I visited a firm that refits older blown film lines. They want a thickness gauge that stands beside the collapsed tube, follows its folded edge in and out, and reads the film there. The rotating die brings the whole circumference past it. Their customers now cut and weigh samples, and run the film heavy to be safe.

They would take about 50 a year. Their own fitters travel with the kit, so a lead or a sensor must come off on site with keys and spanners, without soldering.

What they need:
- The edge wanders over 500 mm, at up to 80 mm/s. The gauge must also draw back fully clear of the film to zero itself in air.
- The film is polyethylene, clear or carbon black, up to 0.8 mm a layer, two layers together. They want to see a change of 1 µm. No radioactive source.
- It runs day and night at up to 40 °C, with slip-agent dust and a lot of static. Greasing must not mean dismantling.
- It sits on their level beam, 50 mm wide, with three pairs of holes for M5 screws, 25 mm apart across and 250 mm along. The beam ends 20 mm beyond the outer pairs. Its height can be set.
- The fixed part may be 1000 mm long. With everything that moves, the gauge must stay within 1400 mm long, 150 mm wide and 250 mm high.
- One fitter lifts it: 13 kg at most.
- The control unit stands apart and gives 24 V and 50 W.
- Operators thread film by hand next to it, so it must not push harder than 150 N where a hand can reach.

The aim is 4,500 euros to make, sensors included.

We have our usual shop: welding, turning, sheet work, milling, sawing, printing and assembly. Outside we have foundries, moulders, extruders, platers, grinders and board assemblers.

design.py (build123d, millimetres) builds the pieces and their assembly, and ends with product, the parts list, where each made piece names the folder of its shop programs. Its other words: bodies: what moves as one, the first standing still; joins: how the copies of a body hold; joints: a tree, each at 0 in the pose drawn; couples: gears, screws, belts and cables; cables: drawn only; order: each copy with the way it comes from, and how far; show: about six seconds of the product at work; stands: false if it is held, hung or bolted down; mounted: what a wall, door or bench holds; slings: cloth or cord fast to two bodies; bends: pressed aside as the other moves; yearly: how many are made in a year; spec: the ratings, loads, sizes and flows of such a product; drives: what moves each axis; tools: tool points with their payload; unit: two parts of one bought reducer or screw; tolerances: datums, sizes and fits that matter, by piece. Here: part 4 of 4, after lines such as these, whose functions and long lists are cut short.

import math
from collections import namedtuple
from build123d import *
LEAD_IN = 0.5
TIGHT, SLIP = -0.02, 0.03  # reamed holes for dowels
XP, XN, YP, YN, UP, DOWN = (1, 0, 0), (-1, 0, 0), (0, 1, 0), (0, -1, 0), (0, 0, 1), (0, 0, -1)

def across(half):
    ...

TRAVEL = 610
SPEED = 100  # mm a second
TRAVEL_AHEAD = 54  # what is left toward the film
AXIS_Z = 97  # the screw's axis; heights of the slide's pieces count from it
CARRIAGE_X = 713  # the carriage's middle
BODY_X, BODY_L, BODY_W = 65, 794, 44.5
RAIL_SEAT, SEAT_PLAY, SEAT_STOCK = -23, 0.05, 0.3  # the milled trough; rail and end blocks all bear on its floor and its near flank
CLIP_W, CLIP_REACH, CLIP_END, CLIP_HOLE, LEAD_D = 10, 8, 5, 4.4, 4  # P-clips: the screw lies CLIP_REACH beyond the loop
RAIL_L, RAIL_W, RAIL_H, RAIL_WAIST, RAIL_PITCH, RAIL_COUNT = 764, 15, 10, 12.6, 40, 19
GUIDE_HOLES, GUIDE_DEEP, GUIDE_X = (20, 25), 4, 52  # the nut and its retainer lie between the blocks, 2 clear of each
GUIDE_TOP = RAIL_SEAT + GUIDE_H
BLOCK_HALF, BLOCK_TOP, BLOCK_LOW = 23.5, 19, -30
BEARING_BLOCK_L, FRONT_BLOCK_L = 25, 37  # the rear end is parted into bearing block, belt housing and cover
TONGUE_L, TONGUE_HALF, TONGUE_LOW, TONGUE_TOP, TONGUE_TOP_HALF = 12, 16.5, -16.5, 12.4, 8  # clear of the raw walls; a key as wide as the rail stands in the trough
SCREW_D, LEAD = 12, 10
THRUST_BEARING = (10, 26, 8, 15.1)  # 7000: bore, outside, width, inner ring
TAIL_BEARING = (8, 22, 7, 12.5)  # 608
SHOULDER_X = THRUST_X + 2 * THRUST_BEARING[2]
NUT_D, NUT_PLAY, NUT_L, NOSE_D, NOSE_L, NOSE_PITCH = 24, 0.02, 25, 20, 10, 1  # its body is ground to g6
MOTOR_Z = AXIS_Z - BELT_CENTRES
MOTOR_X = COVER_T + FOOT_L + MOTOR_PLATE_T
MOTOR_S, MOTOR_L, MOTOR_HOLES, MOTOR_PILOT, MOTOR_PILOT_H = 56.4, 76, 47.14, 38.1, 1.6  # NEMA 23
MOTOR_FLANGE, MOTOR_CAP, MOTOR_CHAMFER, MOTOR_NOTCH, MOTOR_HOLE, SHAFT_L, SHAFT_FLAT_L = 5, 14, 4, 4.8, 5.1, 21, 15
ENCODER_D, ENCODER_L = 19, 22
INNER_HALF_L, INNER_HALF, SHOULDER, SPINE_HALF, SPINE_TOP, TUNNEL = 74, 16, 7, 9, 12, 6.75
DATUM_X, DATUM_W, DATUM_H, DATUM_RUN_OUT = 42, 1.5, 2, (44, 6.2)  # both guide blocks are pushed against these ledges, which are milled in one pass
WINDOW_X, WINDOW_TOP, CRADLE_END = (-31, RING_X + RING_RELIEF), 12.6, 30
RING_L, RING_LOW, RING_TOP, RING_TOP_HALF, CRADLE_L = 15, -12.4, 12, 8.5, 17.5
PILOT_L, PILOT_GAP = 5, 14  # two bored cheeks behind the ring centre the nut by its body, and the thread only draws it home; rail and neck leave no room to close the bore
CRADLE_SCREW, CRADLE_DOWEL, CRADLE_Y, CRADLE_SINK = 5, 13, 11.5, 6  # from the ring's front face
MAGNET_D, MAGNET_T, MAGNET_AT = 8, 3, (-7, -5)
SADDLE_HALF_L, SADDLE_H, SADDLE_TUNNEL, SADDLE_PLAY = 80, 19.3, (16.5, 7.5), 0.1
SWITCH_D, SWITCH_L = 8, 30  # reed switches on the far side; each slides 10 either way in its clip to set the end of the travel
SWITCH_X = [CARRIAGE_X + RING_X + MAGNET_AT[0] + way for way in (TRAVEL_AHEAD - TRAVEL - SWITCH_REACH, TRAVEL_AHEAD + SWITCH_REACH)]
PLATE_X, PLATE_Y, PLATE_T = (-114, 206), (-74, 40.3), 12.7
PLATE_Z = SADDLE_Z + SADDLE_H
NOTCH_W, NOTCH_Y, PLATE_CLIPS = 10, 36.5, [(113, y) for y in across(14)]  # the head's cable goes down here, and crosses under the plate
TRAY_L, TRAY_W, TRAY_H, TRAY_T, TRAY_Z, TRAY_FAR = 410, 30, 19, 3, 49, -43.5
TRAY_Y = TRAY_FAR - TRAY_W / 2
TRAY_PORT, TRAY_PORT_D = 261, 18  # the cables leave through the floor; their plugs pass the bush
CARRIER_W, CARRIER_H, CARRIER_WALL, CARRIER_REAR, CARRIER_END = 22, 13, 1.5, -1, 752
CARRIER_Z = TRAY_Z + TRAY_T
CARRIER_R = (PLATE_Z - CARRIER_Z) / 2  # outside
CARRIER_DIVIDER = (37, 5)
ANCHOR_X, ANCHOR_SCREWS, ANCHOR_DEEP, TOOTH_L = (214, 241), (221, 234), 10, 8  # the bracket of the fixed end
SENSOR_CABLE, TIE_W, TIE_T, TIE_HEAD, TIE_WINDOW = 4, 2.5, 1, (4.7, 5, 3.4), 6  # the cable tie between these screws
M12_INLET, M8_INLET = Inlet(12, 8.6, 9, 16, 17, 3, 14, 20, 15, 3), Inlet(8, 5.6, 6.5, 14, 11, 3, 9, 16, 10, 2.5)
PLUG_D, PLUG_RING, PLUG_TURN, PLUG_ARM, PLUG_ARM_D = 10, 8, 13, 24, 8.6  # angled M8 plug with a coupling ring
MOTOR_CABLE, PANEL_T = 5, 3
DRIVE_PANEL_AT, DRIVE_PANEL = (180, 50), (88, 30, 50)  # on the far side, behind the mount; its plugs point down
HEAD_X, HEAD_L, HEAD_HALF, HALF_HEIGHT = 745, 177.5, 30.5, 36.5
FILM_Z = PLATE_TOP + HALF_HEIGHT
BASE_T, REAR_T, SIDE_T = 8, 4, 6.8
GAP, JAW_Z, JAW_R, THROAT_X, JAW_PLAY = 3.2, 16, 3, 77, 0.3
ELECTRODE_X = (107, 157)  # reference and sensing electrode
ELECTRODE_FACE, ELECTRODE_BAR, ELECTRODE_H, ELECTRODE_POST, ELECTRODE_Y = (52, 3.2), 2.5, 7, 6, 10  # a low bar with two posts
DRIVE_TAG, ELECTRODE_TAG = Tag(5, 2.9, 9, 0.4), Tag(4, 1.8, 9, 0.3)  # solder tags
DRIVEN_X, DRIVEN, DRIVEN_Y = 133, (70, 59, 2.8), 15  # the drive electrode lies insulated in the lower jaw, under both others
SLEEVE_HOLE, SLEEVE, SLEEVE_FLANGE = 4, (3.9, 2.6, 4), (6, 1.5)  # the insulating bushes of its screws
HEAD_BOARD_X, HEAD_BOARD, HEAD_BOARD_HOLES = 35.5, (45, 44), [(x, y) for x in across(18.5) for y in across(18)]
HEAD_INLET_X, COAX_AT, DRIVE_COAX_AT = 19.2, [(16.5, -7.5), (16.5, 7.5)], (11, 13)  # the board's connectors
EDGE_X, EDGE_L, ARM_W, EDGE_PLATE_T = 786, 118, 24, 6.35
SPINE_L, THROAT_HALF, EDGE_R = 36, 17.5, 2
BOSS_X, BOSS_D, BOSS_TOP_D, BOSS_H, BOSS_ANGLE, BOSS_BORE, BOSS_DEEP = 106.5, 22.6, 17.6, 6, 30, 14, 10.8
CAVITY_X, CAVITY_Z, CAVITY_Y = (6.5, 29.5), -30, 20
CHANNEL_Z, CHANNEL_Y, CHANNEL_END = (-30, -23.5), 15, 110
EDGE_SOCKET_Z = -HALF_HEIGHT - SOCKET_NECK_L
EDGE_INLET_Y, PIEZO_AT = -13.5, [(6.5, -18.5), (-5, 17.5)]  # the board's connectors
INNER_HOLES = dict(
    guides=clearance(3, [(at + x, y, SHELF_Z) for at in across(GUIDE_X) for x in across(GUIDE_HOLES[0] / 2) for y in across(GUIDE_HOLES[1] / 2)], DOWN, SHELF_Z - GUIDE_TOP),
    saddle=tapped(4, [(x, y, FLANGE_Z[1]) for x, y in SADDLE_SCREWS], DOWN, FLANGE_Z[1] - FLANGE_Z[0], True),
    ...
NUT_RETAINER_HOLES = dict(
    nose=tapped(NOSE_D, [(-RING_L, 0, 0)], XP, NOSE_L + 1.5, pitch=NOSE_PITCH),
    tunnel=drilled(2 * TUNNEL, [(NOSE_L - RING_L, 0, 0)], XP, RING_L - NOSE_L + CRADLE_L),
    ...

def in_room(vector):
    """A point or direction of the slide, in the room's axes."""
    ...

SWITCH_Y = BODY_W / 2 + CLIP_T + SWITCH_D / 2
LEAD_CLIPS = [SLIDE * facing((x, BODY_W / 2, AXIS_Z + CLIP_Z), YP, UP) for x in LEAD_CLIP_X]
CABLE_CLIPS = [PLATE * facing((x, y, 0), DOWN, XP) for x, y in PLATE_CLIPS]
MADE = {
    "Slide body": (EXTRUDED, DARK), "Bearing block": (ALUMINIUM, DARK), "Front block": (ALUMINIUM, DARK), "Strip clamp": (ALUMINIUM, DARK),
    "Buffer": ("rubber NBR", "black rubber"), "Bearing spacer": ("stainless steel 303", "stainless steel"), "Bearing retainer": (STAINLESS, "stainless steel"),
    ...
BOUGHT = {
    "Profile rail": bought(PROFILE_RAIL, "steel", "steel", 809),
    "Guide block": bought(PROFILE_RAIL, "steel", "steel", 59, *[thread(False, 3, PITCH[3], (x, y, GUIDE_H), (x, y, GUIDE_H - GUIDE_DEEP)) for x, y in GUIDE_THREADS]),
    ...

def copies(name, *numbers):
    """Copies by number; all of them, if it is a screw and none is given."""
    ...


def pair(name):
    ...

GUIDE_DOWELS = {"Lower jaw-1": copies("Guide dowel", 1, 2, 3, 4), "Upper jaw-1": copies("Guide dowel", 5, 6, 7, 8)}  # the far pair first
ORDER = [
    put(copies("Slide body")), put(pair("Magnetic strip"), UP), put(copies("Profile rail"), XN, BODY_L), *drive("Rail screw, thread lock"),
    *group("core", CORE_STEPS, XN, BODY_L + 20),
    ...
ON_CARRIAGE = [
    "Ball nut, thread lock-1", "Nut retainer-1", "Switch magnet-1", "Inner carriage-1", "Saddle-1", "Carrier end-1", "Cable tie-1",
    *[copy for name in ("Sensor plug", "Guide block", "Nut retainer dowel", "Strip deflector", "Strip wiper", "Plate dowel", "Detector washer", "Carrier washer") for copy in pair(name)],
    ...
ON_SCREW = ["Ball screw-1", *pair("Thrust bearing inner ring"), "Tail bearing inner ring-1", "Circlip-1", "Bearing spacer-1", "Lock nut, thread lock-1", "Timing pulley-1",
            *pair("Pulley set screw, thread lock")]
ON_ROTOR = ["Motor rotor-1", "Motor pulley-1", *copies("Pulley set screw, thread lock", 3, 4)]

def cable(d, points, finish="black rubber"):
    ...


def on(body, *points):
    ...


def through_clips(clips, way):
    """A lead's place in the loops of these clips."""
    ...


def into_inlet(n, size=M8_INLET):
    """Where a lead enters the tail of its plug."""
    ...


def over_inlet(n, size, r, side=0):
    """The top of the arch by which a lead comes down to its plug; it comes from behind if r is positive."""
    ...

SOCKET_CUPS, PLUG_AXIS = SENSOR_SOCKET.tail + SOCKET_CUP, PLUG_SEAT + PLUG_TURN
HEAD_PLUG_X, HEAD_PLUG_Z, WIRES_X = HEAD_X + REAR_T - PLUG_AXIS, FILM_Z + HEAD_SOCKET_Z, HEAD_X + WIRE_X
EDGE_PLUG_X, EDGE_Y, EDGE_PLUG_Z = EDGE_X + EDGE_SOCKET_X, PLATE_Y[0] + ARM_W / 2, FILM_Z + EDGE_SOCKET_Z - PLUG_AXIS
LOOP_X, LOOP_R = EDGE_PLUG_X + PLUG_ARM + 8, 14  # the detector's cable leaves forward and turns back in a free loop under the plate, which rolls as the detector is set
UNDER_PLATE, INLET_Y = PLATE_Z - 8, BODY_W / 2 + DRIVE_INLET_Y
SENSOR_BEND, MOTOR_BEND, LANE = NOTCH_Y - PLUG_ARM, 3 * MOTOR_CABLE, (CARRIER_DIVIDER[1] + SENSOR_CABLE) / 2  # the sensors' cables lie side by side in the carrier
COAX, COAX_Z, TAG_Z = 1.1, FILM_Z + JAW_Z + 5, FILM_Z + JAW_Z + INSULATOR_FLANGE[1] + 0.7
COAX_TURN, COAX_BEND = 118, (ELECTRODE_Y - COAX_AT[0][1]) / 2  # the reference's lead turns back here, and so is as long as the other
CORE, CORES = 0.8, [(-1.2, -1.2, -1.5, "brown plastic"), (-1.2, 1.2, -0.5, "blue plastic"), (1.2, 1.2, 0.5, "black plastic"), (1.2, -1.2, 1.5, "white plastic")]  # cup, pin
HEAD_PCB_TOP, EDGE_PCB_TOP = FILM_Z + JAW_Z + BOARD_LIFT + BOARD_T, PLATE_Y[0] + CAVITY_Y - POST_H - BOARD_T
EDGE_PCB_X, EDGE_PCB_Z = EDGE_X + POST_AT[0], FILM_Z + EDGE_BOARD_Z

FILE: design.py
def through_carrier(lane, n):
    """From the carrier's moving end round its bend, past the tie and down through the tray's floor to the sensor panel."""
    y, upper, lower, bend = TRAY_Y + lane, PLATE_Z - CARRIER_H / 2, CARRIER_Z + CARRIER_H / 2, CARRIER_REAR + CARRIER_R
    return [*on("carriage", ((CARRIER_END + 2, y, upper), XN), ((CARRIER_END - CARRIER_DIVIDER[0], y, upper), XN)),
            *on("frame", ((bend, y, upper), XN), ((CARRIER_REAR + CARRIER_H / 2, y, (upper + lower) / 2), DOWN), ((bend, y, lower), XP), ((ANCHOR_X[0], y, lower), XP),
                ((ANCHOR_X[1] + TIE_WINDOW - 1, y, lower), XP), ((TRAY_PORT, TRAY_Y + 0.8 * lane, TRAY_Z + TRAY_T / 2), (0.62, 0, -0.78)), into_inlet(n))]


def to_transducer(way, at):
    """From the detector board along an arm's channel to the back of its transducer."""
    y, z, x = PLATE_Y[0] + 3.5, FILM_Z - way * sum(CHANNEL_Z) / 2, EDGE_X + BOSS_X
    start = (EDGE_PCB_X + at[0], EDGE_PCB_TOP - 1, EDGE_PCB_Z + at[1])
    drop = [((start[0], y, (start[2] + z) / 2), DOWN)] if way < 0 else []
    return cable(COAX, on("carriage", (start, YN), *drop, ((EDGE_X + SPINE_L - 4, y, z), XP), ((x - 22, y, z), XP), ((x - 3.6, EDGE_Y, z), XP),
                         ((x, EDGE_Y, z - way * 3.6), (0, 0, -way)), ((x, EDGE_Y, FILM_Z + way * (THROAT_HALF - BOSS_H + BOSS_DEEP - LEAD_IN)), (0, 0, -way))))


def to_electrode(at, *points):
    """From the head board between the jaw's ribs to a tag."""
    start = ((HEAD_X + HEAD_BOARD_X + at[0], at[1], HEAD_PCB_TOP + 1), XP), ((HEAD_X + THROAT_X, at[1], COAX_Z), XP)
    return cable(COAX, on("carriage", *start, *[((HEAD_X + x, y, z), way) for (x, y, z), way in points]), "brown plastic")


# The control unit stands apart, with the mains fuse, the earth and a fuse for each rail; no more than 24 V reach the slide.
# Its stop contact cuts the 24 V of the motor's driver, and so does an open limit switch toward its end, or a stall that the encoder shows.
# The driver closes its loop on the encoder, so the thrust follows the current. Where a hand can reach the slide it is held to 0.35 A, or 135 N; the work takes 30 N.
#   24 V, up to 2.8 A a phase, from that driver: motor inlet (M12, 4 pins, 4 A) -> cable 4 x 0.5 mm2 -> motor. There is no brake and no fan.
#   5 V, 0.1 A, from its feedback input: encoder inlet (M8, 6 pins) -> cable 4 x 0.14 mm2 -> encoder (5 V, 0 V, A, B);
#       two limit inlets (M8, 3 pins) -> leads 2 x 0.25 mm2 -> rear and front limit switch, which open at the ends of the travel.
#   24 V, below 0.1 A, from its sensor inputs: two sensor inlets (M8, 4 pins) -> shielded flexing cables 4 x 0.14 mm2 in the carrier -> M8 plugs ->
#       head board (24 V, 0 V, RS-485 A and B) and detector board (24 V, 0 V, edge, 0 V), each with a regulator for its 12 V.
#   Head board -> a coaxial lead -> drive electrode; reference and sensing electrode -> two coaxial leads of one length -> head board.
#   Detector board -> two coaxial leads -> emitter and receiver.
#   Earth: the slide by its earth screw; each sensor by its cable's screen, coupling ring and socket. The film's charge drains from the plated guides
#       through their dowels, the jaws and the lower housing; threads, reamed holes and the faces between these pieces are masked against the anodising.
CABLES = [
    cable(MOTOR_CABLE, on("frame", ((MOTOR_X + MOTOR_L - MOTOR_CAP / 2, MOTOR_S / 2, MOTOR_Z), YP), ((MOTOR_X + MOTOR_L + 10, MOTOR_S / 2 + 17, MOTOR_Z), XP),
                          ((DRIVE_PANEL_AT[0] - 42, MOTOR_S / 2 + 17, MOTOR_Z), XP), ((DRIVE_PANEL_AT[0] - 18, INLET_Y, MOTOR_Z + 24), UP),
                          ((DRIVE_PANEL_AT[0] - 18, INLET_Y, into_inlet(0, M12_INLET)[0][2]), UP), over_inlet(0, M12_INLET, MOTOR_BEND), into_inlet(0, M12_INLET))),
    cable(LEAD_D, on("frame", ((MOTOR_X + MOTOR_L + ENCODER_L / 2, ENCODER_D / 2, MOTOR_Z + 1), (0, 0.8, 0.6)), ((MOTOR_X + MOTOR_L + ENCODER_L + 14, SWITCH_Y + 2.5, 54), (0.95, 0, 0.3)),
                     ((DRIVE_PANEL_AT[0] - 2, SWITCH_Y + 2.5, 59), XP), ((DRIVE_PANEL_AT[0] + 11, SWITCH_Y + 2.5, 72), UP), over_inlet(1, M8_INLET, SENSOR_BEND + 1, -5), into_inlet(1))),
    cable(LEAD_D, on("frame", ((SWITCH_X[0] + SWITCH_L / 2, SWITCH_Y, AXIS_Z + MAGNET_AT[1]), XP), ((DRIVE_PANEL_AT[0] + 5, SWITCH_Y + 4, AXIS_Z + MAGNET_AT[1]), XP),
                     over_inlet(2, M8_INLET, 20, -4), into_inlet(2))),
    cable(LEAD_D, on("frame", ((SWITCH_X[1] - SWITCH_L / 2, SWITCH_Y, AXIS_Z + MAGNET_AT[1]), XN), *through_clips(LEAD_CLIPS[::-1], XN), over_inlet(3, M8_INLET, -16, -2), into_inlet(3))),
    cable(SENSOR_CABLE, on("carriage", ((HEAD_PLUG_X, PLUG_ARM, HEAD_PLUG_Z), YP), ((HEAD_PLUG_X, NOTCH_Y, HEAD_PLUG_Z - SENSOR_BEND), DOWN),
                           ((HEAD_PLUG_X, NOTCH_Y, UNDER_PLATE + SENSOR_BEND), DOWN), ((HEAD_PLUG_X + SENSOR_BEND, NOTCH_Y, UNDER_PLATE), XP),
                           ((CARRIAGE_X + SADDLE_HALF_L + 5, NOTCH_Y, UNDER_PLATE + 2), XP), *through_clips(CABLE_CLIPS[::-1], YN),
                           ((CARRIAGE_X + SADDLE_HALF_L, -43, UNDER_PLATE + 2), (-0.96, -0.28, 0))) + through_carrier(LANE, 4)),
    cable(SENSOR_CABLE, on("carriage", ((EDGE_PLUG_X + PLUG_ARM, EDGE_Y, EDGE_PLUG_Z), XP), ((LOOP_X, EDGE_Y, EDGE_PLUG_Z), XP), ((LOOP_X + LOOP_R, EDGE_Y + LOOP_R, EDGE_PLUG_Z), YP),
                           ((LOOP_X, EDGE_Y + 2 * LOOP_R, EDGE_PLUG_Z), XN), ((EDGE_PLUG_X - LOOP_R, EDGE_Y + LOOP_R, EDGE_PLUG_Z), (-0.9, -0.44, 0))) + through_carrier(-LANE, 5)),
    *[cable(CORE, on("carriage", ((HEAD_X + REAR_T + SOCKET_CUPS, x, HEAD_PLUG_Z + y), XP), ((WIRES_X - 7, pin, HEAD_PLUG_Z), XP), ((WIRES_X, pin, HEAD_PLUG_Z + 7), UP),
                     ((WIRES_X, pin, FILM_Z + JAW_Z + 1), UP), ((WIRES_X - 4.6, pin, HEAD_PCB_TOP + 1), XN), ((HEAD_X + HEAD_BOARD_X + HEAD_INLET_X, pin, HEAD_PCB_TOP + 1), XN)), colour)
      for x, y, pin, colour in CORES],
    cable(COAX, on("carriage", ((HEAD_X + HEAD_BOARD_X + DRIVE_COAX_AT[0], DRIVE_COAX_AT[1], HEAD_PCB_TOP + 1), XP), ((WIRES_X - 7, DRIVE_COAX_AT[1], HEAD_PCB_TOP + 1), XP),
                   ((WIRES_X + 2, 4, FILM_Z + JAW_Z + 2), YN), ((WIRES_X + 2, 0, FILM_Z + JAW_Z - 2), DOWN), ((WIRES_X + 2, 0, FILM_Z - JAW_Z + 1), DOWN),
                   ((WIRES_X + 7, 0, FILM_Z - JAW_Z - 4), XP), ((HEAD_X + DRIVEN_X - DRIVE_TAG.length + 1, DRIVEN_Y, FILM_Z - JAW_Z - SLEEVE_FLANGE[1] - 1), XP)), "brown plastic"),
    to_electrode(COAX_AT[0], ((COAX_TURN, COAX_AT[0][1], COAX_Z - 1), XP), ((COAX_TURN + COAX_BEND, ELECTRODE_Y - COAX_BEND, COAX_Z - 2.5), YP),
                 ((COAX_TURN, ELECTRODE_Y, TAG_Z), XN), ((ELECTRODE_X[0] + ELECTRODE_TAG.length - 1, ELECTRODE_Y, TAG_Z), XN)),
    to_electrode(COAX_AT[1], ((ELECTRODE_X[1] - 30, COAX_AT[1][1], COAX_Z), XP), ((ELECTRODE_X[1] - ELECTRODE_TAG.length + 1, ELECTRODE_Y, TAG_Z), XP)),
    *[cable(CORE, on("carriage", ((EDGE_PLUG_X + x, EDGE_Y + y, FILM_Z + EDGE_SOCKET_Z + SOCKET_CUPS), UP), ((EDGE_PLUG_X + x, EDGE_Y + y, FILM_Z + CAVITY_Z), UP),
                     ((EDGE_PCB_X + pin, EDGE_PCB_TOP - 9, EDGE_PCB_Z + EDGE_INLET_Y - 3.2), UP),
                     ((EDGE_PCB_X + pin, EDGE_PCB_TOP - 5.8, EDGE_PCB_Z + EDGE_INLET_Y), YP), ((EDGE_PCB_X + pin, EDGE_PCB_TOP - 1, EDGE_PCB_Z + EDGE_INLET_Y), YP)), colour)
      for x, y, pin, colour in CORES],
    *[to_transducer(way, at) for way, at in zip((-1, 1), PIEZO_AT)],
]

product = {
    "name": "Edge-following thickness gauge for blown film, one linear axis",
    "yearly": 50,
    "pieces": {**{name: {"folder": name.lower().replace(" ", "_"), "material": material, "finish": finish} for name, (material, finish) in MADE.items()}, **BOUGHT},
    "bodies": {"frame": ["Slide body-1"], "carriage": ON_CARRIAGE, "screw": ON_SCREW, "rotor": ON_ROTOR},
    "joins": [
        *[[copy, "Slide body-1", "glue"] for copy in pair("Magnetic strip")], ["Buffer-1", "Bearing block-1", "glue"], ["Buffer-2", "Front block-1", "glue"],
        ["Switch magnet-1", "Nut retainer-1", "glue"], ["Cable bush-1", "Tray-1", "snap"], ["Circlip-1", "Ball screw-1", "snap"],
        *[[f"Limit switch-{n}", f"Switch clip-{n}", "clamp"] for n in (1, 2)],
        *[[copy, piece, "press"] for name, piece in (("Nut retainer", "Nut retainer-1"), ("Plate", "Saddle-1"), ("Jaw", "Lower jaw-1")) for copy in pair(name + " dowel")],
        *[[copy, jaw, "press"] for jaw, dowels in GUIDE_DOWELS.items() for copy in dowels], ["Shield can-1", "Head board-1", "solder"],
        ["Regulator-1", "Head board-1", "solder"], ["Regulator-2", "Detector board-1", "solder"],
        *[[f"Electrode potting-{n}", other, "glue"] for n in (1, 2) for other in ("Upper jaw-1", f"Electrode-{n}")],
        *[["Drive potting-1", other, "glue"] for other in ("Lower jaw-1", "Drive electrode-1")],
        ["Cable tie-1", "Carrier end-1", "tie"], ["Cable tie-2", "Carrier anchor-1", "tie"],
        *[["Cable carrier-1", end, "snap"] for end in ("Carrier end-1", "Carrier anchor-1")],  # the last links' pivot pins snap into the brackets; they are left out
        *[[f"Transducer sleeve-{n}", other, "glue"] for n, arm in ((1, "Emitter arm-1"), (2, "Receiver arm-1")) for other in (arm, f"Ultrasonic transducer-{n}")],  # with silicone adhesive
    ],
    "joints": [
        {"name": "travel", "type": "slide", "on": "frame", "moves": "carriage", "at": in_room((CARRIAGE_X, 0, AXIS_Z + GUIDE_TOP)), "axis": in_room(XP), "range": [TRAVEL_AHEAD - TRAVEL, TRAVEL_AHEAD]},
        {"name": "screw", "type": "hinge", "on": "frame", "moves": "screw", "at": in_room((SHOULDER_X, 0, AXIS_Z)), "axis": in_room(XP)},
        {"name": "rotor", "type": "hinge", "on": "frame", "moves": "rotor", "at": in_room((MOTOR_X, 0, MOTOR_Z)), "axis": in_room(XP)},
    ],
    "couples": [
        {"follows": "screw", "drive": "travel", "ratio": -360 / LEAD, "between": ["Ball screw-1", "Ball nut, thread lock-1"], "unit": True},
        {"follows": "rotor", "drive": "screw", "between": ["Motor pulley-1", "Timing pulley-1"], "belt": "Timing belt-1"},
    ],
    "drives": [{"joint": "travel", "by": ["Motor-1", "Motor rotor-1"], "rated": 300, "peak": 500, "speed": SPEED, "brake": False}],  # 0.53 and 0.88 N m at 600 rpm
    "tools": [{"on": "Electrode-2", "at": in_room((HEAD_X + ELECTRODE_X[1], 0, FILM_Z + GAP / 2)), "payload_kg": 0}],  # it carries nothing but its two sensors
    # The carrier is a chain of links, not webbing; as the carriage draws back, its bend runs out 280 behind the tray, where the links' stops carry it
    "slings": [["Cable carrier-1", "frame", "carriage"]],
    # Only the deflectors and wipers touch the strip; the inner carriage and the deflectors' screws pass under its travelling hump
    "bends": [["Sealing strip-1", copy] for copy in ["Inner carriage-1", *pair("Strip deflector"), *copies("Deflector screw, thread lock"), *pair("Strip wiper")]],
    "cables": CABLES,
    "order": ORDER,
    "show": [
        {"move": {"travel": to}, "seconds": abs(to - start) / SPEED, "steady": True} for start, to in ((0, 50), (50, -260), (-260, 0))
    ],
    # Rail, blocks, nut and bearings all count from the trough's floor and near flank. With the rail's class H and the play of dowels and pilot,
    # the screw lies 0.045 from the nut's axis by the root sum of squares, and 0.1 with every link at its limit.
    "tolerances": {
        "Slide body": {"general": "ISO 2768-mK", "datums": [[BODY_L / 2 + RAIL_PITCH / 2, 0, RAIL_SEAT], [BODY_L / 2, -RAIL_W / 2, RAIL_SEAT + 1.5]]},
        **{name: {"general": "ISO 2768-mK", "datums": [[0, BLOCK_HALF - 2, 0], [way * TONGUE_L / 2, 0, RAIL_SEAT], [way * TONGUE_L / 2, -RAIL_W / 2, RAIL_SEAT + 1.5]],
                  "features": [{"at": [x, 0, 0], "d": d, "size": "H7", "position": 0.03}]}
           for name, way, x, d in (("Bearing block", 1, -BEARING_BLOCK_L / 2, THRUST_BEARING[1]), ("Front block", -1, -TONGUE_L / 2, TAIL_BEARING[1]))},
        "Inner carriage": {"general": "ISO 2768-mK", "datums": [[GUIDE_X, GUIDE_HOLES[1] / 2, GUIDE_TOP], [GUIDE_X, -INNER_HALF, GUIDE_TOP - DATUM_H / 2]],
                           "features": [{"at": [WINDOW_X[1] + 1, CRADLE_Y, 0], "place": 0.02},
                                        *[{"at": [*hole.at[:2], SHOULDER / 2], "d": hole.d, "position": 0.03} for hole in INNER_HOLES["dowels"]]]},
        "Nut retainer": {"general": "ISO 2768-mK", "datums": [[CRADLE_L - 1, CRADLE_Y, 0], *[[CRADLE_DOWEL, y + (3 + TIGHT) / 2, RING_LOW / 2] for y in across(CRADLE_Y)]],
                         "features": [{"at": [-RING_L - PILOT_L / 2, 0, 0], "d": NUT_D, "size": "H7", "position": 0.03},
                                      *[{"at": [*hole.at[:2], RING_LOW / 2], "d": hole.d, "position": 0.02} for hole in NUT_RETAINER_HOLES["dowels"]]]},
        "Jaw spacer": {"general": "ISO 2768-mK", "datums": [[THROAT_X / 2, 0, -GAP / 2]], "features": [{"at": [THROAT_X / 2, 0, GAP / 2], "place": 0.02}]},
    },
    "stands": False,
    "mounted": ["Slide body-1"],
    "spec": {"grams": 11700, "volts": 24, "watts": 50, "mates": [["Motor plate-1", "NEMA 23"]]},
}
